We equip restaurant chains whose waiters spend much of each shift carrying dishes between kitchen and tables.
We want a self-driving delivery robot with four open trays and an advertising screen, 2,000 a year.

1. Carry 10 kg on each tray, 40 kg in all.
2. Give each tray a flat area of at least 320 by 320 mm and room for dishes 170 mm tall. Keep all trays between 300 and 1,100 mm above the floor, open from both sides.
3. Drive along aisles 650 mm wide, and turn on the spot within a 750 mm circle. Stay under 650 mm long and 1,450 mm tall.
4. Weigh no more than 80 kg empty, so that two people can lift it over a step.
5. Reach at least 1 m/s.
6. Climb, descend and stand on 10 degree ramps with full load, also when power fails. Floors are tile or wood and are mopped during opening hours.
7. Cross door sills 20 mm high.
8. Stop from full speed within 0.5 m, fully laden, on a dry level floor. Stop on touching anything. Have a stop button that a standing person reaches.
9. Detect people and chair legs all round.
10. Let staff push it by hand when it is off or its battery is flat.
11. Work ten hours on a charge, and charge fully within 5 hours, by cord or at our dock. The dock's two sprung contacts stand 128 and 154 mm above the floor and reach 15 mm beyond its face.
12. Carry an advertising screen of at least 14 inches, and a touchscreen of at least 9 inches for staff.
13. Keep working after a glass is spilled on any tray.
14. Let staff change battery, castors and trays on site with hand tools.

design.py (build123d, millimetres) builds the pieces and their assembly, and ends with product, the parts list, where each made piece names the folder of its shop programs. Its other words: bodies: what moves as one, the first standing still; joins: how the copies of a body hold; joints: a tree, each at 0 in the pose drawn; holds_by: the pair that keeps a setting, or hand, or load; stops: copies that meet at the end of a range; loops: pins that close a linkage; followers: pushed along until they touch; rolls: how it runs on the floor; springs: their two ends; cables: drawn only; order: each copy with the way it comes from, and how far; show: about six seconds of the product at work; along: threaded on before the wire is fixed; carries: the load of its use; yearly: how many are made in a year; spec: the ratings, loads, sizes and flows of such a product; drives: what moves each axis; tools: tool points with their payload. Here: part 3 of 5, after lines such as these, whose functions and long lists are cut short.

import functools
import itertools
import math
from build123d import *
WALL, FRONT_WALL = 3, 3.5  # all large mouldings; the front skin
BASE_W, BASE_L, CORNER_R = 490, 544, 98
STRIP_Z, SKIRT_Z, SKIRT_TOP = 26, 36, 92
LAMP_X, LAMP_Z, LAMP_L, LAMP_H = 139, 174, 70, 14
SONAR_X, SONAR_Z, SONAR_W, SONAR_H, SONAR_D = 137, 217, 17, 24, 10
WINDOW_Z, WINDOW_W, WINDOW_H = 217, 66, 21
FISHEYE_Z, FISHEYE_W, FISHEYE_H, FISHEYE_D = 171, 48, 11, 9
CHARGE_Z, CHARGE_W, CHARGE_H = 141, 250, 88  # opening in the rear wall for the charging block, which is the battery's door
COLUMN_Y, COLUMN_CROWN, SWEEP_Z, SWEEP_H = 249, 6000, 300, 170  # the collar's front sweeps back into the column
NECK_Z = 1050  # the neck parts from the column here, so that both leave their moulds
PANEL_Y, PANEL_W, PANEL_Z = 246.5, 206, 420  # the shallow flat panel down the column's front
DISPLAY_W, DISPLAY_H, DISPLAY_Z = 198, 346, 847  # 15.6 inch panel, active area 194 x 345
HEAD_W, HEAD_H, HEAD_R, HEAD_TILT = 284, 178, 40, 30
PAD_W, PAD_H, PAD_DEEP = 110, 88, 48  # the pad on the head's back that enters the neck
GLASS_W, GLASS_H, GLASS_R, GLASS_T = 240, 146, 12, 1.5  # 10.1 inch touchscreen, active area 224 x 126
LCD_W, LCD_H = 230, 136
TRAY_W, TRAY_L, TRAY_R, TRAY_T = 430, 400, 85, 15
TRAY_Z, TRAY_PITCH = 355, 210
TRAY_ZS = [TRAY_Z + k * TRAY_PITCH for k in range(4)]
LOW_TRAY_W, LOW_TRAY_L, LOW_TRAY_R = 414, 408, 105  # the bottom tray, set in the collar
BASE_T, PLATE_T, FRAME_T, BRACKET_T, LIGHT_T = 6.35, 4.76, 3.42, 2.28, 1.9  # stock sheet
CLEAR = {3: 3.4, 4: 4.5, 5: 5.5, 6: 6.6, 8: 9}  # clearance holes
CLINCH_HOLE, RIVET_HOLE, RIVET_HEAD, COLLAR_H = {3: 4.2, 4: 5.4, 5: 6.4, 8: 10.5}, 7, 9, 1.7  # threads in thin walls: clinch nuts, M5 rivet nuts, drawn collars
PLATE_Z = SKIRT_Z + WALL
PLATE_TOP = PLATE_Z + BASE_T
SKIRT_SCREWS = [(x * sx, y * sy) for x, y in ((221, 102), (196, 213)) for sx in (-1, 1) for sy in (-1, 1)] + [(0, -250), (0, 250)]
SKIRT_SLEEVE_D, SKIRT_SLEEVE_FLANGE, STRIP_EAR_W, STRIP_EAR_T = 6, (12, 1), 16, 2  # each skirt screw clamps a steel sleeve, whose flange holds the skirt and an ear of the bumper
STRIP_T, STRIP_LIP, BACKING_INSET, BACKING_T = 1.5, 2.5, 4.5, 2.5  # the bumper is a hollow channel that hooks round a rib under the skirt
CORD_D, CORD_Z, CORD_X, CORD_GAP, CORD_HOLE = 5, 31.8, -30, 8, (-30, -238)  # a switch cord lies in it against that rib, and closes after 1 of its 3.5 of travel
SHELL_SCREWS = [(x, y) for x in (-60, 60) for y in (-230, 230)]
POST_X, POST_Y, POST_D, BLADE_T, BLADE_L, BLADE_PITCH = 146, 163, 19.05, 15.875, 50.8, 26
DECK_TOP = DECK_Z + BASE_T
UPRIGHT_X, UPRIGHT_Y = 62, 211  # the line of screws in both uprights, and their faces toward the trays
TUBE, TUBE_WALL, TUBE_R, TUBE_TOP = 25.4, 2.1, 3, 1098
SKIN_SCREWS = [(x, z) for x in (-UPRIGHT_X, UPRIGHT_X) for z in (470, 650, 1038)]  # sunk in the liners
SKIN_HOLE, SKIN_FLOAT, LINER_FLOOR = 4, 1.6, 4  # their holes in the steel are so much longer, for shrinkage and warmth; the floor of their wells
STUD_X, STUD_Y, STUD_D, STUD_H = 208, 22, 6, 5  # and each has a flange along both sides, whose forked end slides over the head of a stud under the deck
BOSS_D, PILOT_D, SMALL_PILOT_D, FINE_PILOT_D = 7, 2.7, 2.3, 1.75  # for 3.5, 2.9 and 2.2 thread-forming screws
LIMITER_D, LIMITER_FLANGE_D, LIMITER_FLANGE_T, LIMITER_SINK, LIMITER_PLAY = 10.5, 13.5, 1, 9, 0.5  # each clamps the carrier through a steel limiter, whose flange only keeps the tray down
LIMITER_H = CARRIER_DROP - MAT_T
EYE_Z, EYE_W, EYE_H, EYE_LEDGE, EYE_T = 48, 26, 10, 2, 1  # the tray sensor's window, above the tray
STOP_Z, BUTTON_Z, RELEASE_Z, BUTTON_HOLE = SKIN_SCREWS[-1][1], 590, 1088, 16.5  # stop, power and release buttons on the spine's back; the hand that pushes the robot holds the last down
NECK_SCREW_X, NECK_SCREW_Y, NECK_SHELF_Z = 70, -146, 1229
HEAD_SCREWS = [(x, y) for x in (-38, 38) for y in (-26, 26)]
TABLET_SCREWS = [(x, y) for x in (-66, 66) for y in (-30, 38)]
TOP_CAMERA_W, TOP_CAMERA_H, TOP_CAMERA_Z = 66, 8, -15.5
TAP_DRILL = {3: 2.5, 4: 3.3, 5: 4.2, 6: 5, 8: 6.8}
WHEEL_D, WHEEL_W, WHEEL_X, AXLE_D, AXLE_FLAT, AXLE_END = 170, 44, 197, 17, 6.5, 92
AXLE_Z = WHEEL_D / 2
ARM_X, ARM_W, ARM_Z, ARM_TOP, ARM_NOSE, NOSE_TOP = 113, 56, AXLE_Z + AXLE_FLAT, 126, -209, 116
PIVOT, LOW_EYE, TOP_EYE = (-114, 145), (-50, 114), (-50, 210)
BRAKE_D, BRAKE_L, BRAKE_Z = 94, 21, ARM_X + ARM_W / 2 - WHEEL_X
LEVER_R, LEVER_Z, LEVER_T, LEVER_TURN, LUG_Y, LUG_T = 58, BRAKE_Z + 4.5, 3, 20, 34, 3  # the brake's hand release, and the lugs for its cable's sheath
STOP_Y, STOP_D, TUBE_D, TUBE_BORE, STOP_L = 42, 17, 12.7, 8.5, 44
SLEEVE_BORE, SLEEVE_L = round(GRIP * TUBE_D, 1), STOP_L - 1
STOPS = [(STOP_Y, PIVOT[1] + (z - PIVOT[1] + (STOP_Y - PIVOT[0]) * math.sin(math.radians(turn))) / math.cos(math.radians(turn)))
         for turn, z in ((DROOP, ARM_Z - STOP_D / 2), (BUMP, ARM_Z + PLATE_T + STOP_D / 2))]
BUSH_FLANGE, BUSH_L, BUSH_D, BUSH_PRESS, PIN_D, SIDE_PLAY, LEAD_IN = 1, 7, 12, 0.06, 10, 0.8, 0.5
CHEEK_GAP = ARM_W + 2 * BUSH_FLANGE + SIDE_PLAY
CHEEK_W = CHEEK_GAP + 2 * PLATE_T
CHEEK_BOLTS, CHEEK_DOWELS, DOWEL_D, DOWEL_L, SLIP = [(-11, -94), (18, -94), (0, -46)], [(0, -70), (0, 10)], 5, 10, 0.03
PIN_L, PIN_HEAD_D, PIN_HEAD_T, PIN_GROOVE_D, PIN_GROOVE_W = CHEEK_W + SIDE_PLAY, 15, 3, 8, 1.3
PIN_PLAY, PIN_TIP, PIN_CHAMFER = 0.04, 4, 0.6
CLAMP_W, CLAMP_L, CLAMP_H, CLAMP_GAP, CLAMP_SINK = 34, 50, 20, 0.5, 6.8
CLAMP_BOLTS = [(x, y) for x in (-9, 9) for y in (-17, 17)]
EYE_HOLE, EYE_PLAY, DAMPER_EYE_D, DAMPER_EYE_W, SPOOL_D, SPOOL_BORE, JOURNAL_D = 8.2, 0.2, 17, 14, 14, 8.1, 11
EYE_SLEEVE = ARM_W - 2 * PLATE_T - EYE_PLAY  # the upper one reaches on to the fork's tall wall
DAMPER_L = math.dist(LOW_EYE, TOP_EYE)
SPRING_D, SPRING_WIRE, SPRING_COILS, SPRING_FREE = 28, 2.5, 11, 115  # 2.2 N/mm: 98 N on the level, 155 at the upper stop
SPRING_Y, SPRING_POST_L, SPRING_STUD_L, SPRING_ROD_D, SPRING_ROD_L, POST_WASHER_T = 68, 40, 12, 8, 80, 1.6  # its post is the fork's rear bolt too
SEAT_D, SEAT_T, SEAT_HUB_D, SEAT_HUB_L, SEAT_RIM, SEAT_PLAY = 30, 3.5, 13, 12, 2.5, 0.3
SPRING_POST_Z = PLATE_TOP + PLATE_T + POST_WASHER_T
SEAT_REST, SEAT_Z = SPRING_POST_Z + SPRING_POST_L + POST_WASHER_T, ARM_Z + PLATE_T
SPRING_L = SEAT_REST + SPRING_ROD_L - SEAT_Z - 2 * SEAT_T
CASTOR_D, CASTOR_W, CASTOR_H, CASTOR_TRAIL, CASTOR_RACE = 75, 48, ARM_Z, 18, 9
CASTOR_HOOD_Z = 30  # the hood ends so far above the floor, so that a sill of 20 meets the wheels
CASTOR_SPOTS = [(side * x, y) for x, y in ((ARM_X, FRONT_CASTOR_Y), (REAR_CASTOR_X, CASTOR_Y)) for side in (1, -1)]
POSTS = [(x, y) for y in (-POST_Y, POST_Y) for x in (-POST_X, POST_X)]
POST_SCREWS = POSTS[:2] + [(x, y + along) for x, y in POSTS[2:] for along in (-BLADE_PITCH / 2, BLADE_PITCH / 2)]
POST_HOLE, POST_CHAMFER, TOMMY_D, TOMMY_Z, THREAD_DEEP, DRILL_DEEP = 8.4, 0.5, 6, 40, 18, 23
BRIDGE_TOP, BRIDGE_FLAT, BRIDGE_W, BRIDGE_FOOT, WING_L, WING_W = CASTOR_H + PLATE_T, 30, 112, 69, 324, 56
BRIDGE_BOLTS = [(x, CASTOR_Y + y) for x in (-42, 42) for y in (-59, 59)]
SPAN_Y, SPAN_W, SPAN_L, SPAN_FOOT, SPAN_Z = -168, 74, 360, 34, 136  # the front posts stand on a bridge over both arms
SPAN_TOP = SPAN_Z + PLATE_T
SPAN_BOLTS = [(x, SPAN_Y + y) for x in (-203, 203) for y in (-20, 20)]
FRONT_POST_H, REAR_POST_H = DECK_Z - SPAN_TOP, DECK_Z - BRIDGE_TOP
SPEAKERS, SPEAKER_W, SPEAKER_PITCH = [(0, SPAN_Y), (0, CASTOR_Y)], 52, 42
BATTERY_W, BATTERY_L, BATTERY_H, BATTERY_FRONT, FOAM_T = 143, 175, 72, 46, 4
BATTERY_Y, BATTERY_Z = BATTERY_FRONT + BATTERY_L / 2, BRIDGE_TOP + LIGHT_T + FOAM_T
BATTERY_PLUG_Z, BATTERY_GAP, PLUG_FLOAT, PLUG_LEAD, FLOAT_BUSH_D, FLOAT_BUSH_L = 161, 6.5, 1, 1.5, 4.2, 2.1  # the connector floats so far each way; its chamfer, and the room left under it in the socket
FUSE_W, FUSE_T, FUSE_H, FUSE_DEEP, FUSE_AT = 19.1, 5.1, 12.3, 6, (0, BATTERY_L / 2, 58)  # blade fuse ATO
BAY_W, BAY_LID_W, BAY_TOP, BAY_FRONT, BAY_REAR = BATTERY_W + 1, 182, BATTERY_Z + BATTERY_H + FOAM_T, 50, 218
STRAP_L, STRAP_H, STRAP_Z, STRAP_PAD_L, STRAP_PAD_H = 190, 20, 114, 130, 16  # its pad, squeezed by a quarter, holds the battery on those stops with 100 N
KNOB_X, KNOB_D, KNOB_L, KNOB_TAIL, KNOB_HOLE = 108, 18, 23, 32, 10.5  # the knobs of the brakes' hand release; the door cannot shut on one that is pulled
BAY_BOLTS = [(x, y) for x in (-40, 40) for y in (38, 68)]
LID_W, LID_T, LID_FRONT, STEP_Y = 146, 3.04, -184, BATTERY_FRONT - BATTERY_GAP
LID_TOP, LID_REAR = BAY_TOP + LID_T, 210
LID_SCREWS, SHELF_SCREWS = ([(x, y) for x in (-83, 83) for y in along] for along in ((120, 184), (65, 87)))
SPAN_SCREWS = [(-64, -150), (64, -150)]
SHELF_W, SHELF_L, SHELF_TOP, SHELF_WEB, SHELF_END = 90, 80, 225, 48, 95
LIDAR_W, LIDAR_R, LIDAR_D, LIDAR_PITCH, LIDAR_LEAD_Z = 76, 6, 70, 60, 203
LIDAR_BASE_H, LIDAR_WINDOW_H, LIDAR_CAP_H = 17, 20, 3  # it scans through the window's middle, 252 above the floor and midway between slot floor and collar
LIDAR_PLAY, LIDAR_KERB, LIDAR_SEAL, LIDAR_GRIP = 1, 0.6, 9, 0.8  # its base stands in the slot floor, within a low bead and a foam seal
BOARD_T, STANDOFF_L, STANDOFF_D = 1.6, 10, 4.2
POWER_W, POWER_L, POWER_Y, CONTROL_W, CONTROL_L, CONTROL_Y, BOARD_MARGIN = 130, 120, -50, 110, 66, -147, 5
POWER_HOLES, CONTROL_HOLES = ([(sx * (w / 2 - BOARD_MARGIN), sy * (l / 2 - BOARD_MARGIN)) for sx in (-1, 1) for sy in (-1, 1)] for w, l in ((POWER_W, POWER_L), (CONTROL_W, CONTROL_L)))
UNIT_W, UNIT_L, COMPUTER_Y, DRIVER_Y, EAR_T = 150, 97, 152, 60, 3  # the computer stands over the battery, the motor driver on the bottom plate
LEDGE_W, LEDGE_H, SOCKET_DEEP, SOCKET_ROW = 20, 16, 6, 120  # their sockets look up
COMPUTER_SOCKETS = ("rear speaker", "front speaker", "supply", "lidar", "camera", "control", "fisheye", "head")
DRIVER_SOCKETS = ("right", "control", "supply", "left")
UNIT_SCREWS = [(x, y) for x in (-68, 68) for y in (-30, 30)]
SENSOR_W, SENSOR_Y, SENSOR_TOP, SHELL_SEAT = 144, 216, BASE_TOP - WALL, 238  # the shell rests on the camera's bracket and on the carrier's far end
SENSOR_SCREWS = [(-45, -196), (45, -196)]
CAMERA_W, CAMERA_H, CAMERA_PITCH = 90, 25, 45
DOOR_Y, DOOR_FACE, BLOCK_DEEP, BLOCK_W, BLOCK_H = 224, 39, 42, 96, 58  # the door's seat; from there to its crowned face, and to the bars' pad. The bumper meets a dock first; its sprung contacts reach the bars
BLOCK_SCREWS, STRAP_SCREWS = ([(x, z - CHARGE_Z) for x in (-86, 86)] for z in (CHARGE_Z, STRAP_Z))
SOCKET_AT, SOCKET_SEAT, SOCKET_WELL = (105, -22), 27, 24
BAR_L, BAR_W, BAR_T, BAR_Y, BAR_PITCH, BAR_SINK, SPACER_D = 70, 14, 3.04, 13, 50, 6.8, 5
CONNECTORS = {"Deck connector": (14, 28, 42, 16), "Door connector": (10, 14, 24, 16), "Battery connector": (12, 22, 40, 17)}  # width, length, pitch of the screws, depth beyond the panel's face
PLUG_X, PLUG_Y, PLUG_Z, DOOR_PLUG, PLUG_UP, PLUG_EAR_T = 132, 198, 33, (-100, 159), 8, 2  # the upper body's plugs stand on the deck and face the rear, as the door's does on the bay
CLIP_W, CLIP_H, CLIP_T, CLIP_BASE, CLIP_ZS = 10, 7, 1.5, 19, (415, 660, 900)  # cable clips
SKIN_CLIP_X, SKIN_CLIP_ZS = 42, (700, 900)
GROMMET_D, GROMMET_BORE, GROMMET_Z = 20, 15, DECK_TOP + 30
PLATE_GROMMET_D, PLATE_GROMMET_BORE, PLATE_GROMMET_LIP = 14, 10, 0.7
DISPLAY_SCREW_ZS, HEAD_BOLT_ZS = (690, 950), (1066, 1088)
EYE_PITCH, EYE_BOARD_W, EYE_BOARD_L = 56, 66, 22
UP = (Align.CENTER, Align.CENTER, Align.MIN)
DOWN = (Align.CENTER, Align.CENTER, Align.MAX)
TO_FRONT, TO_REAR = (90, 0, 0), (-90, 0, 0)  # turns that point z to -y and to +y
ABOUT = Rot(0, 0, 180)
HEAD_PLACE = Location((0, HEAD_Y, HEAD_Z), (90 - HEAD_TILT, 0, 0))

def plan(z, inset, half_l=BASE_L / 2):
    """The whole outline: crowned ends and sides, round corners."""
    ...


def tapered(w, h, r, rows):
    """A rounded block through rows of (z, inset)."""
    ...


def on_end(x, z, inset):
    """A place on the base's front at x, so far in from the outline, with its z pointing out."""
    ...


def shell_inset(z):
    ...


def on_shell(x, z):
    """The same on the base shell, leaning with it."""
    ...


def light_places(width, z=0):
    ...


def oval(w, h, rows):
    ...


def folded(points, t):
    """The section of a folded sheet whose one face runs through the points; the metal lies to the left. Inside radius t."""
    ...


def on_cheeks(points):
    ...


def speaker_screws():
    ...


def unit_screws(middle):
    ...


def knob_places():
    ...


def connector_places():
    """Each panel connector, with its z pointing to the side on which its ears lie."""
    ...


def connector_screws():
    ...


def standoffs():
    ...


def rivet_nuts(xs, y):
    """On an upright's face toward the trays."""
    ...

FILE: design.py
def make_lidar_seal():
    """It sticks under the slot floor and grips the lidar's base."""
    with BuildPart() as seal:
        with BuildSketch():
            RectangleRounded(LIDAR_W + 2 * LIDAR_SEAL, LIDAR_W + 2 * LIDAR_SEAL, LIDAR_R + LIDAR_SEAL)
            RectangleRounded(LIDAR_W - 2 * LIDAR_GRIP, LIDAR_W - 2 * LIDAR_GRIP, LIDAR_R - LIDAR_GRIP, mode=Mode.SUBTRACT)
        extrude(amount=FOAM_T)
    return seal.part


def make_head_bracket():
    front, top, pad = -UPRIGHT_Y - TUBE - BRACKET_T, NECK_SHELF_Z + BRACKET_T, (HEAD_PLACE * Pos(0, 0, -PAD_DEEP)).position
    lean = math.tan(math.radians(HEAD_TILT))
    with BuildPart() as bracket:
        with BuildSketch(Plane.YZ):
            add(folded([(NECK_SCREW_Y + 12, top), (pad.Y + (top - pad.Z) * lean, top), (front, pad.Z + (front - pad.Y) / lean), (front, NECK_Z + 6)], BRACKET_T))
        extrude(amount=NECK_SCREW_X + 12, both=True)
        with Locations(*[Location((x, front, z), TO_FRONT) for x in (-UPRIGHT_X, UPRIGHT_X) for z in HEAD_BOLT_ZS]):
            Hole(CLINCH_HOLE[5] / 2, 5)
        with Locations(*[(x, NECK_SCREW_Y, top) for x in (-NECK_SCREW_X, NECK_SCREW_X)]):
            Hole(2, 5)
        with BuildSketch(Plane(HEAD_PLACE).offset(-PAD_DEEP)):
            with Locations(*HEAD_SCREWS):
                Circle(2)
            SlotOverall(60, 42)  # cable way
        extrude(amount=4, both=True, mode=Mode.SUBTRACT)
    return bracket.part


def make_column_tube():
    """About its own axis; +y is the side toward the trays."""
    with BuildPart() as tube:
        with BuildSketch(Plane.XY.offset(DECK_TOP)):
            RectangleRounded(TUBE, TUBE, TUBE_R)
            RectangleRounded(TUBE - 2 * TUBE_WALL, TUBE - 2 * TUBE_WALL, TUBE_R - TUBE_WALL, mode=Mode.SUBTRACT)
        extrude(amount=TUBE_TOP - DECK_TOP)
        for side, d, heights in tube_holes():
            with Locations(*[Location((0, side * TUBE / 2, z), TO_REAR if side > 0 else TO_FRONT) for z in heights]):
                Hole(d / 2, 2 * TUBE_WALL)
        with Locations(*rivet_nuts([0], TUBE / 2)):
            CounterSinkHole(RIVET_HOLE / 2, RIVET_HEAD / 2, 2 * TUBE_WALL, 90)
    return tube.part


def tube_holes():
    """Side, diameter and heights of the plain holes."""
    skin = sorted({z for _, z in SKIN_SCREWS})
    through = [(side, d, heights) for side in (1, -1) for d, heights in ((CLEAR[4], DISPLAY_SCREW_ZS), (CLEAR[5], HEAD_BOLT_ZS))]
    return [(1, SKIN_HOLE + SKIN_FLOAT, skin), (-1, BOSS_D + 1.5, skin), *through]


def blind_thread(d):
    """A tapped hole from z = 0 down, with its lead-in and the drill's point."""
    r, core = d / 2, TAP_DRILL[d] / 2
    profile = [(0, 0), (r + 0.4, 0), (r, -0.4), (r, -THREAD_DEEP), (core, -THREAD_DEEP), (core, -DRILL_DEEP), (0, -DRILL_DEEP - core * math.tan(math.radians(31)))]
    return Solid.revolve(Face(Wire.make_polygon([(x, 0, z) for x, z in profile])), 360, Axis.Z)


def make_front_post():
    with BuildPart() as post:
        Cylinder(POST_D / 2, FRONT_POST_H, align=UP)
        chamfer(post.edges().filter_by(GeomType.CIRCLE), POST_CHAMFER)
        add([Pos(0, 0, FRONT_POST_H) * blind_thread(8), Rot(180, 0, 0) * blind_thread(8)], mode=Mode.SUBTRACT)
        with Locations(Location((0, 0, TOMMY_Z), TO_FRONT)):
            Hole(TOMMY_D / 2)
    return post.part


def make_rear_post():
    with BuildPart() as post:
        Box(BLADE_T, BLADE_L, REAR_POST_H, align=UP)
        with Locations((0, 0, REAR_POST_H), *[Location((0, y, 0), (180, 0, 0)) for y in (-BLADE_PITCH / 2, BLADE_PITCH / 2)]):
            add(blind_thread(8), mode=Mode.SUBTRACT)
    return post.part


def make_pivot_pin():
    with BuildPart() as pin_:
        Cylinder(PIN_HEAD_D / 2, PIN_HEAD_T, align=DOWN)
        Cylinder((PIN_D - PIN_PLAY) / 2, PIN_L + PIN_TIP, align=UP)
        chamfer([pin_.edges().sort_by(Axis.Z)[k] for k in (0, -1)], PIN_CHAMFER)
        with BuildSketch(Plane.XY.offset(PIN_L)):  # groove for the E-clip, DIN 6799
            Circle(PIN_D)
            Circle(PIN_GROOVE_D / 2, mode=Mode.SUBTRACT)
        extrude(amount=PIN_GROOVE_W, mode=Mode.SUBTRACT)
    return pin_.part


def make_axle_clamp():
    """About the axle; its seat draws the axle's flat against the swing arm."""
    top = AXLE_FLAT - CLAMP_GAP
    with BuildPart() as clamp:
        with BuildSketch(Plane.YZ):
            with Locations((0, top - CLAMP_H / 2)):
                RectangleRounded(CLAMP_L, CLAMP_H, 1.5)
            Circle(AXLE_D / 2, mode=Mode.SUBTRACT)
            Polygon((-AXLE_D / 2, 0), (AXLE_D / 2, 0), (AXLE_D / 2 + 0.6, top + 1), (-AXLE_D / 2 - 0.6, top + 1), align=None, mode=Mode.SUBTRACT)
        extrude(amount=CLAMP_W / 2, both=True)
        with Locations(*[(x, y, top) for x, y in CLAMP_BOLTS]):
            CounterSinkHole(3, CLAMP_SINK / 2, None, 90)  # tapped
    return clamp.part


def sleeve(outside, inside, length):
    with BuildPart() as part:
        Cylinder(outside / 2, length)
        Hole(inside / 2)
    return part.part


def make_tray_limiter():
    """It stands on the tray's carrier; its seat is for an ISO 10642 M4 head."""
    with BuildPart() as limiter:
        Cylinder(LIMITER_D / 2, LIMITER_H, align=UP)
        with Locations((0, 0, LIMITER_H)):
            Cylinder(LIMITER_FLANGE_D / 2, LIMITER_FLANGE_T, align=DOWN)
        fillet(limiter.edges().filter_by(GeomType.CIRCLE), 0.2)
        with Locations((0, 0, LIMITER_H)):
            CounterSinkHole(CLEAR[4] / 2, LIMITER_SINK / 2, None, 90)
    return limiter.part


def make_stop_tube():
    return sleeve(TUBE_D, TUBE_BORE, STOP_L)


def make_stop_sleeve():
    return sleeve(STOP_D, SLEEVE_BORE, SLEEVE_L)


def make_rocker_spring():
    with BuildPart() as spring:
        Cylinder(SPRING_D / 2, SPRING_L, align=UP)
        Hole(SPRING_D / 2 - SPRING_WIRE)
    return spring.part


# ---------------------------------------------------------------- bare circuit boards
def board(w, l, holes):
    with BuildPart() as laminate:
        with BuildSketch():
            RectangleRounded(w, l, 2)
            with Locations(*holes):
                Circle(1.6, mode=Mode.SUBTRACT)
        extrude(amount=BOARD_T)
    return laminate.part


EYE_HOLES = [(-EYE_PITCH / 2, 0), (EYE_PITCH / 2, 0)]


def make_power_board():
    return board(POWER_W, POWER_L, POWER_HOLES)


def make_control_board():
    return board(CONTROL_W, CONTROL_L, CONTROL_HOLES)


def make_tray_board():
    return board(EYE_BOARD_W, EYE_BOARD_L, EYE_HOLES)


# ---------------------------------------------------------------- bought parts
def turned(*profile):
    """A solid of revolution about z from (radius, z) corners."""
    with BuildPart() as part:
        with BuildSketch(Plane.XZ):
            Polygon(*profile, align=None)
        revolve(axis=Axis.Z)
    return part.part


def screw(kind, d, length):
    """About the face that bears on the work, the shank toward -z. Kinds: cap, button, countersunk, tapping."""
    r = d / 2
    head_r, high = {"cap": ({4: 3.5, 6: 5, 8: 6.5}.get(d), d), "button": ({3: 2.85, 4: 3.8, 5: 4.75, 6: 5.25, 8: 7}.get(d), 0.55 * d), "countersunk": (1.12 * d, 0), "tapping": (0.945 * d, 0.83 * d)}[kind]
    head = {"cap": [(r, 0), (head_r, 0), (head_r, 0.9 * high), (head_r - 0.1 * high, high)], "countersunk": [(r, r - head_r), (head_r, 0)]}.get(kind) or [(r, 0), (head_r, 0), (head_r, 0.2 * high), (0.8 * head_r, 0.7 * high), (0.55 * head_r, high)]
    tip = [(0.1 * d, -length), (r, 0.8 * d - length)] if kind == "tapping" else [(r - 0.1 * d, -length), (r, 0.1 * d - length)]
    with BuildPart() as part:
        add(turned((0, -length), *tip, *head, (0, high)))
        with BuildSketch(Plane.XY.offset(high)):
            if kind == "tapping":
                with PolarLocations(0, 2, angular_range=180):
                    Rectangle(0.9 * d, 0.2 * d)
            else:
                RegularPolygon(d * (0.4 if kind == "cap" else 0.31), 6, major_radius=False)
        extrude(amount=-0.38 * d, mode=Mode.SUBTRACT)
    return part.part


def nut(d, flats, high, collar=0.0):
    with BuildPart() as part:
        with BuildSketch():
            RegularPolygon(flats / 2, 6, major_radius=False)
        extrude(amount=high)
        if collar:
            Cylinder(0.45 * flats, high + collar, align=UP)
        Hole(d / 2)
    return part.part


def make_e_clip():
    with BuildPart() as clip:
        with BuildSketch():
            Circle(8)
            Circle(PIN_GROOVE_D / 2, mode=Mode.SUBTRACT)
            Polygon((0, -3.3), (9, -3.9), (9, 3.9), (0, 3.3), align=None, mode=Mode.SUBTRACT)
        extrude(amount=1)
    return clip.part


def make_pivot_bush():
    bore, outer, under = PIN_D / 2 + 0.02, (BUSH_D + BUSH_PRESS) / 2, BUSH_FLANGE - BUSH_L
    return turned((bore, under), (outer - 0.4, under), (outer, under + 0.8), (outer, 0), (9, 0), (9, BUSH_FLANGE), (bore, BUSH_FLANGE))


def clinch_nut(d):
    """About the sheet's far face."""
    body, high = {3: (3.15, 1.5), 4: (3.95, 2), 5: (4.35, 2), 8: (6.35, 5.5)}[d]
    return turned((d / 2, -0.9), (CLINCH_HOLE[d] / 2, -0.9), (CLINCH_HOLE[d] / 2, 0), (body, 0), (body, high), (d / 2, high))


def make_dowel():
    r, tip = DOWEL_D / 2, DOWEL_D / 10
    return turned((0, 0), (r - tip, 0), (r, tip), (r, DOWEL_L - tip), (r - tip, DOWEL_L), (0, DOWEL_L))


def make_collar_stud():
    """Its shoulder stands on z = 0."""
    neck = STUD_H
    with BuildPart() as stud:
        add(turned((0, -6), (1.6, -6), (2, -5.6), (2, 0), (STUD_D / 2, 0), (STUD_D / 2, neck), (STUD_D - 0.5, neck), (STUD_D, neck + 0.5), (STUD_D, neck + 2.5), (0, neck + 2.5)))
        with BuildSketch(Plane.XY.offset(neck + 2.5)):
            RegularPolygon(1.5, 6, major_radius=False)
        extrude(amount=-2, mode=Mode.SUBTRACT)
    return stud.part


def make_rivet_nut():
    """Its head lies flush at z = 0."""
    # setting folds its shank into a bulge behind the wall, which is left out
    return turned((2.8, 0), (RIVET_HEAD / 2, 0), (RIVET_HOLE / 2, (RIVET_HOLE - RIVET_HEAD) / 2), (RIVET_HOLE / 2, -11.6), (3.1, -12), (2.5, -12), (2.5, -6.5), (2.8, -6.5))


def make_standoff():
    return turned((1.5, 0), (STANDOFF_D / 2, 0), (STANDOFF_D / 2, STANDOFF_L), (1.5, STANDOFF_L))


# The hub motor, about the wheel's middle: z points out of the robot
DRUM_R, MAGNET_R, STATOR_R, BEARING_R, BEARING_W = 68, 59, 58.3, 17.5, 10  # bearings 6003
STACK_IN, STACK_OUT, COVER_Z, COVER_T = -18, 10, -32, 5  # 28 of iron give 9 N m at 15 kPa in the air gap
BEARING_ZS = (COVER_Z + 1.5, STACK_OUT + 0.5)


def make_hub_stator():
    with BuildPart() as stator:
        with BuildSketch(Plane.XY.offset(STACK_IN)):  # 27 wound teeth on a web
            Circle(38)
            with PolarLocations(47, 27):
                Rectangle(2 * (STATOR_R - 47) - 0.4, 7)
        extrude(amount=STACK_OUT - STACK_IN)
        add(turned((40, STACK_IN - 3), (54, STACK_IN - 3), (54, STACK_OUT + 3), (40, STACK_OUT + 3)))  # windings
        for z0, z1 in ((STACK_IN, -7), (-1, STACK_OUT)):
            add(turned((14, z0), (33, z0), (33, z1), (14, z1)), mode=Mode.SUBTRACT)
        add(turned((0, AXLE_END - WHEEL_X), (AXLE_D / 2 - 0.8, AXLE_END - WHEEL_X), (AXLE_D / 2, AXLE_END - WHEEL_X + 0.8), (AXLE_D / 2, 20), (0, 20)))
        with Locations((AXLE_FLAT + 5, 0, BRAKE_Z + BRAKE_L / 2)):
            Box(10, AXLE_D, 90, align=DOWN, mode=Mode.SUBTRACT)  # flat
        with Locations((0, 0, -4)):
            Cylinder(4, WHEEL_X, align=DOWN, mode=Mode.SUBTRACT)  # the lead leaves through the axle
    return stator.part


def make_hub_rotor():
    """The drum with its ring of magnets."""
    joint, first, last = COVER_Z + COVER_T, STACK_IN - 1, STACK_OUT + 1
    return turned((0, 22), (30, 22), (DRUM_R - 4, 19.5), (DRUM_R, 17), (DRUM_R, joint), (MAGNET_R + 3, joint), (MAGNET_R + 3, first), (MAGNET_R, first), (MAGNET_R, last), (MAGNET_R + 3, last),
                  (MAGNET_R + 3, 15.5), (22, 17), (22, BEARING_ZS[1]), (BEARING_R, BEARING_ZS[1]), (BEARING_R, BEARING_ZS[1] + BEARING_W), (0, BEARING_ZS[1] + BEARING_W))


def make_hub_cover():
    """Its splined nose carries the brake's disc."""
    joint, seat, nose, bore = COVER_Z + COVER_T, BEARING_ZS[0], BRAKE_Z + BRAKE_L / 2 + 1, AXLE_D / 2 + 0.5
    with BuildPart() as cover:
        add(turned((bore, nose), (14, nose), (14, COVER_Z), (30, COVER_Z), (DRUM_R, COVER_Z + 2), (DRUM_R, joint), (22, joint), (22, seat + BEARING_W), (BEARING_R, seat + BEARING_W), (BEARING_R, seat), (bore, seat)))
        with Locations((0, 0, COVER_Z + 3)), PolarLocations(DRUM_R - 5, 6):
            Cylinder(3, 3, align=DOWN)  # screw heads
    return cover.part


def lever_ring(grow):
    r, z0, z1 = BRAKE_D / 2, LEVER_Z - LEVER_T / 2 - grow, LEVER_Z + LEVER_T / 2 + grow
    return turned((r - 4 - grow, z0), (r + 3 * grow, z0), (r + 3 * grow, z1), (r - 4 - grow, z1))


def wire_hole():
    return Location((LEVER_R, -BRAKE_D / 2, LEVER_Z), TO_REAR) * Solid.make_cylinder(1, BRAKE_D)


def make_hub_brake():
    """Magnet, springs and pressure plates, keyed on the axle's flat. Its back is the axle's stop against the arm."""
    r, middle, face = BRAKE_D / 2, BRAKE_Z + BRAKE_L / 2, BRAKE_Z + BRAKE_L
    with BuildPart() as brake:
        add(turned((0, BRAKE_Z), (r - 1, BRAKE_Z), (r, BRAKE_Z + 1), (r, face), (15, face), (15, face - 2), (r - 6, face - 2), (r - 6, face - 5), (15, face - 5), (15, middle), (0, middle)))
        with BuildSketch(Plane.XY.offset(BRAKE_Z)):
            Circle(AXLE_D / 2)
            with Locations((AXLE_FLAT, 0)):
                Rectangle(AXLE_D, AXLE_D, align=(Align.MIN, Align.CENTER), mode=Mode.SUBTRACT)
        extrude(amount=BRAKE_L, mode=Mode.SUBTRACT)
        with Locations((LEVER_R + 4, 0, LEVER_Z + 1)), GridLocations(0, 2 * LUG_Y, 1, 2):
            Box(LUG_Y, LUG_T, 9, align=(Align.MAX, Align.CENTER, Align.CENTER))
        add([lever_ring(0.1), wire_hole()], mode=Mode.SUBTRACT)
    return brake.part


def make_hub_lever():
    """The hand release: turned either way, its ring draws the pressure plate off the disc, and the brake's springs turn it back."""
    # its ball ramps lie inside the brake
    with BuildPart() as lever:
        add(lever_ring(0))
        with BuildSketch(Plane.XY.offset(LEVER_Z)), Locations((LEVER_R + 4, 0)):
            RectangleRounded(LEVER_R + 7 - BRAKE_D / 2, 8, 2, align=(Align.MAX, Align.CENTER))
        extrude(amount=LEVER_T / 2, both=True)
        add(wire_hole(), mode=Mode.SUBTRACT)
    return lever.part


def make_hub_disc():
    """The brake's friction disc, as it runs free."""
    face = BRAKE_Z + BRAKE_L
    return turned((14, face - 4.85), (BRAKE_D / 2 - 7, face - 4.85), (BRAKE_D / 2 - 7, face - 2.15), (14, face - 2.15))


def make_hub_bearing():
    inner = AXLE_D / 2 + 0.02
    return turned((inner, 0), (11.4, 0), (11.4, 0.6), (15, 0.6), (15, 0), (BEARING_R, 0), (BEARING_R, BEARING_W), (15, BEARING_W), (15, BEARING_W - 0.6), (11.4, BEARING_W - 0.6), (11.4, BEARING_W), (inner, BEARING_W))


def make_hub_encoder():
    """The ring board with the Hall sensors and the encoder's head."""
    return turned((24, STACK_IN - BOARD_T), (37, STACK_IN - BOARD_T), (37, STACK_IN), (24, STACK_IN))


def make_hub_tyre():
    with BuildPart() as tyre:
        with BuildSketch(Plane.XZ) as section:
            with Locations((DRUM_R, 0)):
                Rectangle(WHEEL_D / 2 - DRUM_R, WHEEL_W, align=(Align.MIN, Align.CENTER))
            fillet(section.vertices().group_by(Axis.X)[-1], 9)
            with Locations((WHEEL_D / 2, 0)), GridLocations(0, 14, 1, 2):
                Rectangle(4, 2.5, mode=Mode.SUBTRACT)
        revolve(axis=Axis.Z)
    return tyre.part


# The damper, about its lower eye: z points to the upper one, x out of the robot.
# Each eye turns on a steel sleeve that is sold in it, and that its bolt clamps.
def across_damper(z):
    return Location((0, 0, z), (0, 90, 0))


def make_damper_body():
    top = DAMPER_L - 7
    with BuildPart() as body:
        add(turned((3.05, top - 55), (9, top - 55), (9, top - 3), (5, top), (0, top), (0, top - 3), (3.05, top - 3)))
        add(across_damper(DAMPER_L) * sleeve(DAMPER_EYE_D, JOURNAL_D + 0.1, DAMPER_EYE_W))
    return body.part


def make_damper_sleeve():
    """The upper bolt clamps it to the fork's tall wall, and the damper's eye turns on it."""
    with BuildPart() as spool:
        add(across_damper(DAMPER_L) * Pos(0, 0, (EYE_SLEEVE - CHEEK_GAP) / 4) * sleeve(SPOOL_D, SPOOL_BORE, (EYE_SLEEVE + CHEEK_GAP) / 2))
        add(across_damper(DAMPER_L) * sleeve(DAMPER_EYE_D, JOURNAL_D, DAMPER_EYE_W + EYE_PLAY), mode=Mode.SUBTRACT)
    return spool.part


def make_damper_rod():
    with BuildPart() as rod:
        add(turned((0, 6), (5, 6), (5, 17), (3, 17), (3, 74), (0, 74)))
        add([across_damper(0) * sleeve(d, SPOOL_BORE, wide) for d, wide in ((DAMPER_EYE_D, DAMPER_EYE_W), (SPOOL_D, EYE_SLEEVE))])  # eye and sleeve as one
    return rod.part


def make_spring_post():
    """Its stud points down from z = 0."""
    with BuildPart() as post:
        with BuildSketch():
            RegularPolygon(5, 6, major_radius=False)
        extrude(amount=SPRING_POST_L)
        add(turned((0, -SPRING_STUD_L), (2.4, -SPRING_STUD_L), (3, 0.6 - SPRING_STUD_L), (3, 0), (0, 0)))
        with Locations((0, 0, SPRING_POST_L)):
            CounterSinkHole(3, 3.4, SPRING_STUD_L, 90)
    return post.part


def make_spring_rod():
    """A shoulder screw to ISO 7379; its shoulder stands on z = 0."""
    r, top = SPRING_ROD_D / 2, SPRING_ROD_L + 5.5
    with BuildPart() as rod:
        add(turned((0, -11), (2.4, -11), (3, -10.4), (3, 0), (r, 0), (r, SPRING_ROD_L), (6.5, SPRING_ROD_L), (6.5, top - 0.5), (6, top), (0, top)))
        with BuildSketch(Plane.XY.offset(top)):
            RegularPolygon(2, 6, major_radius=False)
        extrude(amount=-3.3, mode=Mode.SUBTRACT)
    return rod.part


# The castor, about the face that seats under the bridge; its wheels trail toward +x.
CASTOR_AXLE = Location((CASTOR_TRAIL, 0, CASTOR_D / 2 - CASTOR_H), TO_FRONT)


def make_castor_stem():
    """The ball race and its hollow king pin; a key reaches its bolt from below, between the wheels."""
    return turned((4.25, 0), (19, 0), (19, -CASTOR_RACE), (9, -CASTOR_RACE), (9, -2 * CASTOR_RACE), (7, -2 * CASTOR_RACE), (7, -CASTOR_RACE), (4.25, -CASTOR_RACE))


def make_castor_hood():
    with BuildPart() as hood:
        with BuildSketch(Plane.XZ):
            with Locations((CASTOR_TRAIL, CASTOR_D / 2 - CASTOR_H)):
                Circle(CASTOR_D / 2 + 3)
                Rectangle(3 * CASTOR_D, 3 * CASTOR_D, rotation=35, align=(Align.CENTER, Align.MAX), mode=Mode.SUBTRACT)
            with Locations((CASTOR_TRAIL, -CASTOR_H)):
                Rectangle(2 * CASTOR_D, 2 * CASTOR_HOOD_Z, mode=Mode.SUBTRACT)
        extrude(amount=CASTOR_W / 2 - 0.5, both=True)
        with Locations((0, 0, -CASTOR_RACE - 0.1)):
            Cylinder(14, 38, align=DOWN)
        with Locations(CASTOR_AXLE):
            Cylinder(9, 19)
            with Locations((0, 0, -24.5), (0, 0, 24.5)):
                Cylinder(CASTOR_D / 2 + 1, 30, mode=Mode.SUBTRACT)
            Hole(3.1)
        Cylinder(9.1, 2 * CASTOR_RACE + 0.2, align=DOWN, mode=Mode.SUBTRACT)
        Cylinder(7, CASTOR_H, align=DOWN, mode=Mode.SUBTRACT)
    return hood.part


def make_castor_wheels():
    r, w = CASTOR_D / 2, CASTOR_W / 2
    half = [(3, 9.7), (r - 2, 9.7), (r, 11.7), (r, w - 3), (r - 3, w), (27, w), (27, w - 1.5), (9, w - 1.5), (9, w), (0, w)]
    with BuildPart() as wheels:
        with Locations(CASTOR_AXLE):
            add(turned(*half, *[(x, -z) for x, z in half[::-1]]))
    return wheels.part


def make_battery():
    """Its socket is at the front; handle and fuse face the door."""
    high, wide, _, reach = CONNECTORS["Battery connector"]
    with BuildPart() as pack:
        Box(BATTERY_W, BATTERY_L, BATTERY_H, align=UP)
        fillet(pack.edges(), 4)
        with Locations(Location((0, -BATTERY_L / 2, BATTERY_PLUG_Z - BATTERY_Z), TO_REAR)):
            add(tapered(wide + 0.4, high + 0.4, 2, [(0, -PLUG_LEAD), (PLUG_LEAD, 0), (reach - LID_T - BATTERY_GAP + PLUG_LEAD, 0)]), mode=Mode.SUBTRACT)
        with Locations(Location(FUSE_AT, TO_FRONT)):
            Box(FUSE_W + 0.4, FUSE_T - 0.06, FUSE_DEEP, align=UP, mode=Mode.SUBTRACT)  # the holder's springs grip the fuse's blades
        with BuildSketch(Plane.XY.offset(BATTERY_H / 2)), Locations((0, BATTERY_L / 2)):  # handle
            RectangleRounded(84, 40, 8)
            RectangleRounded(74, 32, 4, mode=Mode.SUBTRACT)
        extrude(amount=5, both=True)
    return pack.part


def socket_places(names):
    return {name: Pos(SOCKET_ROW * ((k + 0.5) / len(names) - 0.5), (LEDGE_W - UNIT_L) / 2, LEDGE_H - SOCKET_DEEP) for k, name in enumerate(names)}


def finned_unit(high, sockets):
    """A metal case with cooling fins, two ears, and keyed sockets on a ledge."""
    with BuildPart() as unit:
        Box(UNIT_W, UNIT_L, EAR_T, align=UP)
        Box(UNIT_W - 22, UNIT_L, high, align=UP)
        with Locations((0, 0, high)), GridLocations(10, 0, 12, 1):
            Box(6, UNIT_L, 8, align=DOWN, mode=Mode.SUBTRACT)
        with Locations((0, -UNIT_L / 2, LEDGE_H)):
            Box(UNIT_W, 2 * LEDGE_W, high, align=UP, mode=Mode.SUBTRACT)
        with Locations(*socket_places(sockets).values()):
            Box(0.7 * SOCKET_ROW / len(sockets), 9, SOCKET_DEEP, align=UP, mode=Mode.SUBTRACT)
        with Locations(*UNIT_SCREWS):
            Hole(CLEAR[4] / 2)
    return unit.part


def make_computer():
    return finned_unit(46, COMPUTER_SOCKETS)


def make_motor_driver():
    return finned_unit(31, DRIVER_SOCKETS)


def make_lidar():
    with BuildPart() as lidar:
        with BuildSketch():
            RectangleRounded(LIDAR_W, LIDAR_W, LIDAR_R)
        extrude(amount=LIDAR_BASE_H)
        Cylinder(LIDAR_D / 2, LIDAR_BASE_H + LIDAR_WINDOW_H + LIDAR_CAP_H, align=UP)
        fillet(lidar.edges().group_by(Axis.Z)[-1], LIDAR_CAP_H)
        with GridLocations(LIDAR_PITCH, LIDAR_PITCH, 2, 2):
            Cylinder(1.5, 6, align=UP, mode=Mode.SUBTRACT)
    return lidar.part


def make_depth_camera():
    """Its back lies on z = 0."""
    with BuildPart() as camera:
        with BuildSketch():
            RectangleRounded(CAMERA_W, CAMERA_H, 10)
        extrude(amount=CAMERA_H)
        with Locations((0, 0, CAMERA_H)), GridLocations(12, 0, 4, 1):
            Hole(3, 1)  # lenses
        with GridLocations(CAMERA_PITCH, 0, 2, 1):
            Cylinder(1.5, 6, align=UP, mode=Mode.SUBTRACT)
    return camera.part


def make_top_camera():
    """The slim depth camera in the head; z = 0 is the head's outline."""
    with BuildPart() as camera:
        add(oval(TOP_CAMERA_W + 0.4, TOP_CAMERA_H + 0.4, [(-7, 0), (-2.6, 0)]))
        with Locations((0, 0, -6.8)):
            Box(TOP_CAMERA_W + 4, TOP_CAMERA_H + 2, 12, align=DOWN)
        with Locations((0, 0, -2.6)), GridLocations(22, 0, 3, 1):
            Hole(3, 0.6)  # lenses
    return camera.part

def make_fisheye():
    """Its lens stands in a black faceplate."""
    with BuildPart() as camera:
        Cylinder(FISHEYE_D / 2, 3)
        fillet(camera.edges().group_by(Axis.Z)[-1], 1.4)
        add(oval(FISHEYE_W, FISHEYE_H, [(-4, 0.12), (-0.5, 0.06)]))
        with Locations((0, 0, -3.8)):
            Box(FISHEYE_W + 4, FISHEYE_H + 4, 8.2, align=DOWN)
    return camera.part


def make_sonar():
    return turned((0, -18), (6.5, -18), (6.5, -8), (SONAR_D / 2, -8), (SONAR_D / 2, -2.4), (SONAR_D / 2 - 0.5, -1.9), (0, -1.9))


def make_bumper_switch():
    """It runs all round; its two ends meet where its lead leaves."""
    path = plan(CORD_Z, BACKING_INSET - CORD_D / 2)
    with BuildPart() as cord:
        with BuildSketch(Plane(path @ 0, x_dir=(0, 0, 1), z_dir=path % 0)):
            Circle(CORD_D / 2)
        sweep(path=path)
        with Locations((CORD_X + CORD_GAP / 2, -BASE_L / 2, CORD_Z)):
            Box(2, 4 * CORD_D, 2 * CORD_D, mode=Mode.SUBTRACT)
    return cord.part


def slab(w, l, t):
    """A flat module on z = 0."""
    with BuildPart() as module:
        Box(w, l, t, align=UP)
    return module.part


def led_strip(length, count):
    with BuildPart() as strip:
        Box(length, 8, 1, align=UP)
        with GridLocations(length / count, 0, count, 1):
            Box(5, 5, 2.2, align=UP)
    return strip.part


def make_speaker():
    """It sounds down through the bottom plate."""
    with BuildPart() as speaker:
        with BuildSketch():
            RectangleRounded(SPEAKER_W, SPEAKER_W, 5)
        extrude(amount=2)
        add(turned((0, 2), (22.5, 2), (18, 20), (20, 20), (20, 34), (0, 34)))
        add(turned((0, 0), (21, 0), (7, 11), (0, 9)), mode=Mode.SUBTRACT)  # cone
        with GridLocations(SPEAKER_PITCH, SPEAKER_PITCH, 2, 2):
            Hole(CLEAR[3] / 2)
    return speaker.part


def make_display():
    """About the middle of its glass, which faces +z."""
    back = UPRIGHT_Y + TUBE - PANEL_Y
    with BuildPart() as display:
        with BuildSketch():
            RectangleRounded(DISPLAY_W, DISPLAY_H, 2)
        extrude(amount=-FRONT_WALL - 0.2)
        with Locations((0, 0, back)):
            Box(DISPLAY_W + 8, DISPLAY_H + 16, -back - FRONT_WALL - 0.2, align=UP)
            Box(60, 70, 7, align=DOWN)  # its driver board, between the tubes
        with Locations(*[(x, z - DISPLAY_Z, back) for x in (-UPRIGHT_X, UPRIGHT_X) for z in DISPLAY_SCREW_ZS]):
            Cylinder(2, 5.6, align=UP, mode=Mode.SUBTRACT)
    return display.part


def make_touchscreen():
    with BuildPart() as screen:
        with BuildSketch():
            RectangleRounded(GLASS_W, GLASS_H, GLASS_R)
        extrude(amount=-GLASS_T)
        Box(LCD_W - 1, LCD_H - 1, 6.5, align=DOWN)
    return screen.part


def make_tablet_board():
    with BuildPart() as tablet:
        with Locations((0, 4)):
            Box(142, 78, BOARD_T, align=UP)
            Box(50, 44, 7.5, align=UP)  # processor under its heat spreader
        with Locations((-44, 4), (44, 4)):
            Box(22, 30, 4.5, align=UP)  # 4G and Wi-Fi modules
        with GridLocations(12, 0, 3, 1):
            Box(10, 9, 7, align=DOWN)  # sockets for display, supply and network
        with Locations(*TABLET_SCREWS):
            Hole(1.25)
    return tablet.part


# Panel parts, about the panel's outer face
PANEL_T = 2  # their nuts are drawn for this panel, and run back to suit the skin
STOP_SHANK, STOP_DEEP, STOP_BLOCK_W, STOP_BLOCK_L = 9.5, 28, 8.8, 17.8


def make_stop_body():
    return turned((0, -STOP_SHANK), (8, -STOP_SHANK), (8, 0), (10, 0), (10, 5), (6.7, 5), (6.7, -0.1), (0, -0.1))


def make_stop_nut():
    with BuildPart() as nut_:
        with BuildSketch(Plane.XY.offset(-PANEL_T)):
            Circle(10)
            with PolarLocations(10, 12):
                Circle(1, mode=Mode.SUBTRACT)
            Circle(8, mode=Mode.SUBTRACT)
        extrude(amount=-4)
    return nut_.part


def make_stop_contacts():
    """Two closed contacts with solder tabs; they clip onto the body's end."""
    with BuildPart() as contacts:
        with BuildSketch(Plane.XY.offset(-STOP_SHANK)):
            RectangleRounded(20, 20, 2)
        extrude(amount=-6)
        with Locations((0, 0, -STOP_DEEP)):
            with GridLocations(STOP_BLOCK_W, 0, 2, 1):
                Box(STOP_BLOCK_W - 0.3, STOP_BLOCK_L, STOP_DEEP - STOP_SHANK - 6, align=UP)
            with GridLocations(STOP_BLOCK_W, STOP_BLOCK_L - 4.5, 2, 2):
                Box(2.8, 0.5, 6, align=DOWN)
    return contacts.part


def make_stop_head():
    with BuildPart() as head:
        add(turned((0, 3.9), (6.6, 3.9), (6.6, 13), (15, 13), (15, 27), (0, 27)))
        fillet(head.edges().group_by(Axis.Z)[-1], 7)
    return head.part


def make_button_body():
    with BuildPart() as body:
        add(turned((0, -26), (7, -26), (7, -15), (8, -15), (8, 0), (9, 0), (9, 1.2), (8.2, 2), (6.1, 2), (6.1, -3.1), (0, -3.1)))
        with Locations((0, 0, -26)), GridLocations(4, 0, 3, 1):
            Box(0.5, 2.8, 7, align=DOWN)  # solder tabs
    return body.part


def make_button_cap():
    with BuildPart() as cap:
        add(turned((0, -0.5), (6, -0.5), (6, 2.3), (0, 2.3)))
        fillet(cap.edges().sort_by(Axis.Z)[-1], 0.25)
    return cap.part


def make_button_nut():
    with BuildPart() as nut_:
        with BuildSketch(Plane.XY.offset(-PANEL_T)):
            RegularPolygon(9, 6, major_radius=False)
            Circle(8, mode=Mode.SUBTRACT)
        extrude(amount=-3)
    return nut_.part


def make_charge_socket():
    with BuildPart() as socket:
        add(turned((0, -10), (6, -10), (6, 0), (7.5, 0), (7.5, 2), (6, 2), (6, 7), (4.8, 7), (4.8, -2), (0, -2)))
        with Locations((0, 0, -2)), PolarLocations(2.7, 3):
            Cylinder(0.5, 6, align=UP)
    return socket.part


def make_release_knob():
    """Pushed home, with the brake on."""
    # knob, plunger and bush as one
    r = KNOB_D / 2
    return turned((0, -KNOB_TAIL), (4, -KNOB_TAIL), (4, -11), (5, -10), (5, 0), (7, 0), (7, 3), (3, 3), (3, KNOB_L - 11), (r, KNOB_L - 7), (r, KNOB_L - 1.5), (r - 1.5, KNOB_L), (0, KNOB_L))


# Wiring parts
RING_T, RING_REACH, RING_AXIS = 0.8, 9.5, 2


def make_ring_terminal():
    """The wire leaves toward +x."""
    with BuildPart() as terminal:
        with BuildSketch():
            Circle(3.3)
            Rectangle(5.3, 3.4, align=(Align.MIN, Align.CENTER))
            Circle(1.6, mode=Mode.SUBTRACT)
        extrude(amount=RING_T)
        with BuildSketch(Plane.YZ.offset(4.7)), Locations((0, RING_AXIS)):  # crimp barrel
            Circle(RING_AXIS)
            Circle(RING_AXIS - RING_T, mode=Mode.SUBTRACT)
        extrude(amount=RING_REACH - 4.7)
    return terminal.part


def make_ring_sleeve():
    with BuildPart() as sleeve_:
        with BuildSketch(Plane.YZ.offset(5.5)), Locations((0, RING_AXIS)):
            Circle(2.45)
            Circle(RING_AXIS + 0.03, mode=Mode.SUBTRACT)
        extrude(amount=10.5)
    return sleeve_.part


def panel_connector(name, ear_hole=CLEAR[3]):
    """Its ears lie on z = 0."""
    # a latching plug is drawn in one with the socket that it sits in
    width, length, pitch, reach = CONNECTORS[name]
    with BuildPart() as connector:
        add(tapered(width, length, 2, [(-reach, PLUG_LEAD), (PLUG_LEAD - reach, 0), (PLUG_UP, 0)]))
        with BuildSketch():
            RectangleRounded(width, pitch + ear_hole + 4.6, 2)
            with GridLocations(0, pitch, 1, 2):
                Circle(ear_hole / 2, mode=Mode.SUBTRACT)
        extrude(amount=PLUG_EAR_T)
    return connector.part


def flanged_sleeve(bore, outside, length, flange_d, flange_t):
    """It stands on z = 0 with its flange on top."""
    return turned((bore / 2, 0), (outside / 2, 0), (outside / 2, length), (flange_d / 2, length), (flange_d / 2, length + flange_t), (bore / 2, length + flange_t))


def make_grommet():
    """The panel lies under z = 0, in the groove between its flanges."""
    with BuildPart() as grommet:
        with Locations((0, 0, 1), (0, 0, -PANEL_T - 1)):
            Cylinder(12.5, 2)
        fillet(grommet.edges(), 0.8)
        Cylinder(GROMMET_D / 2, PANEL_T, align=DOWN)
        Hole(GROMMET_BORE / 2)
        fillet(grommet.edges().filter_by(GeomType.CIRCLE).filter_by(lambda edge: math.isclose(edge.radius, GROMMET_BORE / 2)), 0.4)
    return grommet.part


def make_plate_grommet():
    """Its head lies on the plate at z = 0, and its tapered lip springs out underneath."""
    r, bore, tip = PLATE_GROMMET_D / 2, PLATE_GROMMET_BORE / 2, -BASE_T - 2.5
    with BuildPart() as grommet:
        add(turned((bore, 2), (bore, tip), (r - 0.5, tip), (r + PLATE_GROMMET_LIP, -BASE_T), (r, -BASE_T), (r, 0), (r + 2.5, 0), (r + 2.5, 2)))
        fillet(grommet.edges().filter_by(GeomType.CIRCLE).group_by(Axis.Z)[-1], 0.8)
    return grommet.part


def make_cable_clip():
    """Its base sticks on z = 0; the cables are pressed in through the slit, and run along y."""
    with BuildPart() as clip:
        with BuildSketch(Plane.XZ):
            with Locations((0, CLIP_T + CLIP_H / 2)):
                RectangleRounded(CLIP_W + 2 * CLIP_T, CLIP_H + 2 * CLIP_T - 0.2, 2)
                Rectangle(CLIP_W, CLIP_H, mode=Mode.SUBTRACT)
                Rectangle(1.5, CLIP_H, align=(Align.CENTER, Align.MIN), mode=Mode.SUBTRACT)
        extrude(amount=4, both=True)
        Box(CLIP_BASE, CLIP_BASE, CLIP_T, align=UP)
    return clip.part


# ---------------------------------------------------------------- where each copy stands; pairs are listed left (+x) first
SIDES, ENDS = (1, -1), (Rot(0, 0, 0), ABOUT)
FLIP = Rot(180, 0, 0)
LEVELS = [Pos(0, 0, z) for z in TRAY_ZS]
WHEELS = [Plane((side * WHEEL_X, 0, AXLE_Z), (0, 0, 1), (side, 0, 0)).location for side in SIDES]
DAMPERS = [end * Pos(ARM_X, side * LOW_EYE[0], LOW_EYE[1]) for side, end in zip(SIDES, ENDS)]
SPRING_SPOTS = on_cheeks([(0, SPRING_Y)])
CASTORS = [Location((x, y, CASTOR_H), (0, 0, 90)) for x, y in CASTOR_SPOTS]
BRACKETS = [end * level * Pos(0, -UPRIGHT_Y, 0) for level in LEVELS for end in ENDS]
EYES = [at * Location((0, BRACKET_T, EYE_Z), TO_FRONT) for at in BRACKETS[::2]]
LIGHTS = [at for z in TRAY_ZS for at in light_places(TRAY_W if z > TRAY_Z else LOW_TRAY_W, z)]
LAMPS = [Pos(0, 0, LAMP_Z), Location((0, 0, LAMP_Z), (0, 180, 0))]
SONARS = [end * Location(on_shell(side * SONAR_X, SONAR_Z).position, TO_FRONT) for end in ENDS for side in SIDES]
CAMERA = Location((0, -SENSOR_Y - BRACKET_T, WINDOW_Z), TO_FRONT)
BLOCK = ABOUT * Location((0, -DOOR_Y, CHARGE_Z), TO_FRONT)
BARS = [BLOCK * Pos(0, y, BLOCK_DEEP + BAR_T) for y in (BAR_Y, -BAR_Y)]
SOCKET = BLOCK * Pos(*SOCKET_AT, SOCKET_SEAT)
STRAP = Location((0, DOOR_Y, STRAP_Z), TO_REAR)
BUTTONS = [Location((0, COLUMN_Y, z), TO_REAR) for z in (STOP_Z, BUTTON_Z, RELEASE_Z)]
BOARD_Z = SPAN_TOP + STANDOFF_L
CHEEK_IN, CHEEK_OUT = ARM_X - CHEEK_W / 2, ARM_X + CHEEK_W / 2
# each bar's screws draw bar, spacer, washer, terminal and nut together, metal on metal; the door's wall only lies between bar and washer
WASHER_T, BAR_STUDS = 0.5, [at * Pos(x, 0, -BAR_T - WALL) * FLIP for at in BARS for x in (-BAR_PITCH / 2, BAR_PITCH / 2)]
BAR_HEAD_DROP = BAR_SINK / 2 - 1.12 * 3  # an ISO 10642 M3 head bears in its countersink just under the face
RINGS = [at * Pos(0, 0, WASHER_T) for at in BAR_STUDS[::2]]
COLUMN_CLIPS = [Plane((UPRIGHT_X - TUBE / 2, -UPRIGHT_Y - TUBE / 2, z), (0, 1, 0), (-1, 0, 0)).location for z in CLIP_ZS]
SKIN_CLIPS = [Location((0, COLUMN_Y - COLUMN_CROWN, z), (0, 0, -math.degrees(SKIN_CLIP_X / COLUMN_CROWN))) * Location((0, COLUMN_CROWN - WALL - 0.02, 0), TO_FRONT) for z in SKIN_CLIP_ZS]


def across(side, x, at):
    """On a drive module, x from the robot's middle, with z pointing outward."""
    return Location((side * x, *at), (0, side * 90, 0))


def lying(points, z, turn=Rot(0, 0, 0)):
    return [Pos(x, y, z) * turn for x, y in points]


PLACES = {
    "Bottom plate": [Pos(0, 0, PLATE_Z)],
    "Dowel": lying(on_cheeks(CHEEK_DOWELS), PLATE_Z + LEAD_IN),
    "Left cheek": [Pos(ARM_X, 0, 0)],
    "Right cheek": [Pos(-ARM_X, 0, 0)],
    "Cheek plate": [Plane.YZ.offset(side * (CHEEK_OUT - PLATE_T / 2)).location for side in SIDES],
    "Cheek bolt": lying(on_cheeks(CHEEK_BOLTS), PLATE_TOP + PLATE_T),
    **{f"Stop {part}": [across(side, CHEEK_IN + PLATE_T + STOP_L / 2, at) for side in SIDES for at in STOPS] for part in ("tube", "sleeve")},
    "Cross bolt": [across(side, CHEEK_IN, at) * FLIP for side in SIDES for at in STOPS],
    "Cross nut": [across(side, CHEEK_IN + PLATE_T + STOP_L, at) for side in SIDES for at in STOPS],
    "Swing arm": [Pos(side * ARM_X, 0, 0) for side in SIDES],
    "Pivot bush": [Pos(side * ARM_X, 0, 0) * across(out, ARM_W / 2, PIVOT) for side in SIDES for out in SIDES],
    "Pivot pin": [across(side, CHEEK_OUT, PIVOT) * FLIP for side in SIDES],
    "Pivot clip": [Plane((side * (CHEEK_OUT - PIN_L - 0.1), *PIVOT), (0, 0, -1), (-side, 0, 0)).location for side in SIDES],
    "Axle clamp": [Pos(side * ARM_X, 0, AXLE_Z) for side in SIDES],
    "Clamp bolt": [Pos(side * ARM_X + x, y, ARM_Z + PLATE_T) for side in SIDES for x, y in CLAMP_BOLTS],
    **{f"Hub {part}": WHEELS for part in ("stator", "encoder", "brake", "lever", "rotor", "cover", "disc", "tyre")},
    "Hub bearing": [at * Pos(0, 0, z) for at in WHEELS for z in BEARING_ZS],
    **{f"Damper {part}": DAMPERS for part in ("body", "sleeve", "rod")},
    "Spring post": lying(SPRING_SPOTS, SPRING_POST_Z),
    "Post washer": [Pos(x, y, z - POST_WASHER_T) for x, y in SPRING_SPOTS for z in (SPRING_POST_Z, SEAT_REST)],
    "Spring rod": lying(SPRING_SPOTS, SEAT_REST),
    "Spring seat": [at for x, y in SPRING_SPOTS for at in (Pos(x, y, SEAT_Z), Pos(x, y, SEAT_REST + SPRING_ROD_L) * FLIP)],
    "Rocker spring": lying(SPRING_SPOTS, SEAT_Z + SEAT_T),
    "Eye bolt": [across(side, x, at) * FLIP for side in SIDES for x, at in ((ARM_X - ARM_W / 2, LOW_EYE), (CHEEK_IN, TOP_EYE))],
    "Eye nut": [across(side, ARM_X + wide / 2, at) for side in SIDES for wide, at in ((ARM_W, LOW_EYE), (EYE_SLEEVE, TOP_EYE))],
    "Speaker": lying(SPEAKERS, PLATE_TOP),
    "Speaker screw": lying(speaker_screws(), PLATE_TOP + 2),
    "Castor bridge": [Pos()],
    "Post bridge": [Pos()],
    "Bridge bolt": lying(BRIDGE_BOLTS + SPAN_BOLTS, PLATE_TOP + PLATE_T),
    **{f"Castor {part}": CASTORS for part in ("stem", "hood", "wheels")},
    "Castor bolt": lying(CASTOR_SPOTS, CASTOR_H - CASTOR_RACE, FLIP),
    "Castor nut": lying(CASTOR_SPOTS, BRIDGE_TOP),
    "Front post": lying(POSTS[:2], SPAN_TOP),
    "Rear post": lying(POSTS[2:], BRIDGE_TOP),
    "Post screw": lying(POST_SCREWS[:2], SPAN_Z, FLIP) + lying(POST_SCREWS[2:], CASTOR_H, FLIP),
    "Sensor bracket": [Pos()],
    "Sensor bolt": lying(SENSOR_SCREWS, SPAN_TOP + BRACKET_T),
    "Depth camera": [CAMERA],
    "Camera screw": [CAMERA * Pos(x, 0, -BRACKET_T) * FLIP for x in (-CAMERA_PITCH / 2, CAMERA_PITCH / 2)],
    "Battery bay": [Pos()],
    "Bay bolt": [Pos(0, BATTERY_Y) * at for at in lying(BAY_BOLTS, BRIDGE_TOP + LIGHT_T)],
    "Foam pad": [Pos(0, BATTERY_Y, z - FOAM_T) for z in (BATTERY_Z, BAY_TOP)],
    "Battery": [Pos(0, BATTERY_Y, BATTERY_Z)],
    "Main fuse": [Pos(0, BATTERY_Y - FUSE_DEEP, BATTERY_Z) * Location(FUSE_AT, TO_REAR)],
    "Battery strap": [STRAP],
    "Strap pad": [STRAP * FLIP],
    "Strap screw": [BLOCK * at for at in lying(STRAP_SCREWS, PLATE_T)],
    "Release knob": knob_places(),
    "Knob nut": [at * Pos(0, 0, -LIGHT_T) * FLIP for at in knob_places()],
    "Electronics carrier": [Pos()],
    "Carrier screw": lying(LID_SCREWS, LID_TOP) + lying(SPAN_SCREWS, SPAN_TOP + LID_T) + lying(SHELF_SCREWS, LID_TOP + LIGHT_T),
    "Clinch nut": lying(LID_SCREWS + SHELF_SCREWS, BAY_TOP - LIGHT_T, FLIP) + [BLOCK * at for at in lying(BLOCK_SCREWS + STRAP_SCREWS, -LIGHT_T, FLIP)] + lying(unit_screws(COMPUTER_Y), BAY_TOP, FLIP)
                  + lying(SHELL_SCREWS[1::2], SENSOR_TOP - LID_T, FLIP) + lying(SHELL_SCREWS[::2], SENSOR_TOP - BRACKET_T, FLIP),
    **connector_places(),
    "Float bush": connector_screws()[6:],
    "Connector screw": [at * Pos(0, 0, z) for at, z in zip(connector_screws(), [PLUG_EAR_T] * 6 + [FLOAT_BUSH_L + WASHER_T] * 2)],
    "Connector nut": [at * Pos(0, 0, -t) * FLIP for at, t in zip(connector_screws(), [LIGHT_T] * 6 + [LID_T] * 2)],
    "Standoff": lying(standoffs(), SPAN_TOP) + [at * Pos(x, y, 0) for at in EYES for x, y in EYE_HOLES],
    "Power board": [Pos(0, POWER_Y, BOARD_Z)],
    "Control board": [Pos(0, CONTROL_Y, BOARD_Z)],
    "Tray board": [at * Pos(0, 0, STANDOFF_L + BOARD_T) * Rot(0, 180, 0) for at in EYES],
    "Board screw": lying(standoffs(), BOARD_Z + BOARD_T) + [at * Pos(x, y, STANDOFF_L + BOARD_T) for at in EYES for x, y in EYE_HOLES],
    "Light baffle": [at * Pos(0, 0, STANDOFF_L) * FLIP for at in EYES],
    "Computer": [Pos(0, COMPUTER_Y, LID_TOP)],
    "Motor driver": [Pos(0, DRIVER_Y, PLATE_TOP)],
    "Unit screw": lying(unit_screws(DRIVER_Y), PLATE_TOP + EAR_T) + lying(unit_screws(COMPUTER_Y), LID_TOP + EAR_T),
    "Lidar shelf": [Pos()],
    "Lidar": [Pos(0, 0, SHELF_TOP)],
    "Lidar screw": [Pos(0, 0, SHELF_TOP - LIGHT_T) * at * FLIP for at in GridLocations(LIDAR_PITCH, LIDAR_PITCH, 2, 2)],
    "Skirt": [Pos()],
    "Bumper strip": [Pos()],
    "Bumper switch": [Pos()],
    "Skirt sleeve": lying(SKIRT_SCREWS, PLATE_Z, FLIP),
    "Skirt screw": lying(SKIRT_SCREWS, SKIRT_Z - STRIP_EAR_T - SKIRT_SLEEVE_FLANGE[1], FLIP),
    "Base shell": [Pos()],
    "Lamp lens": LAMPS,
    "Lamp strip": [at * on_end(LAMP_X - 1, 0, shell_inset(LAMP_Z) + WALL + 2.33) for at in LAMPS],
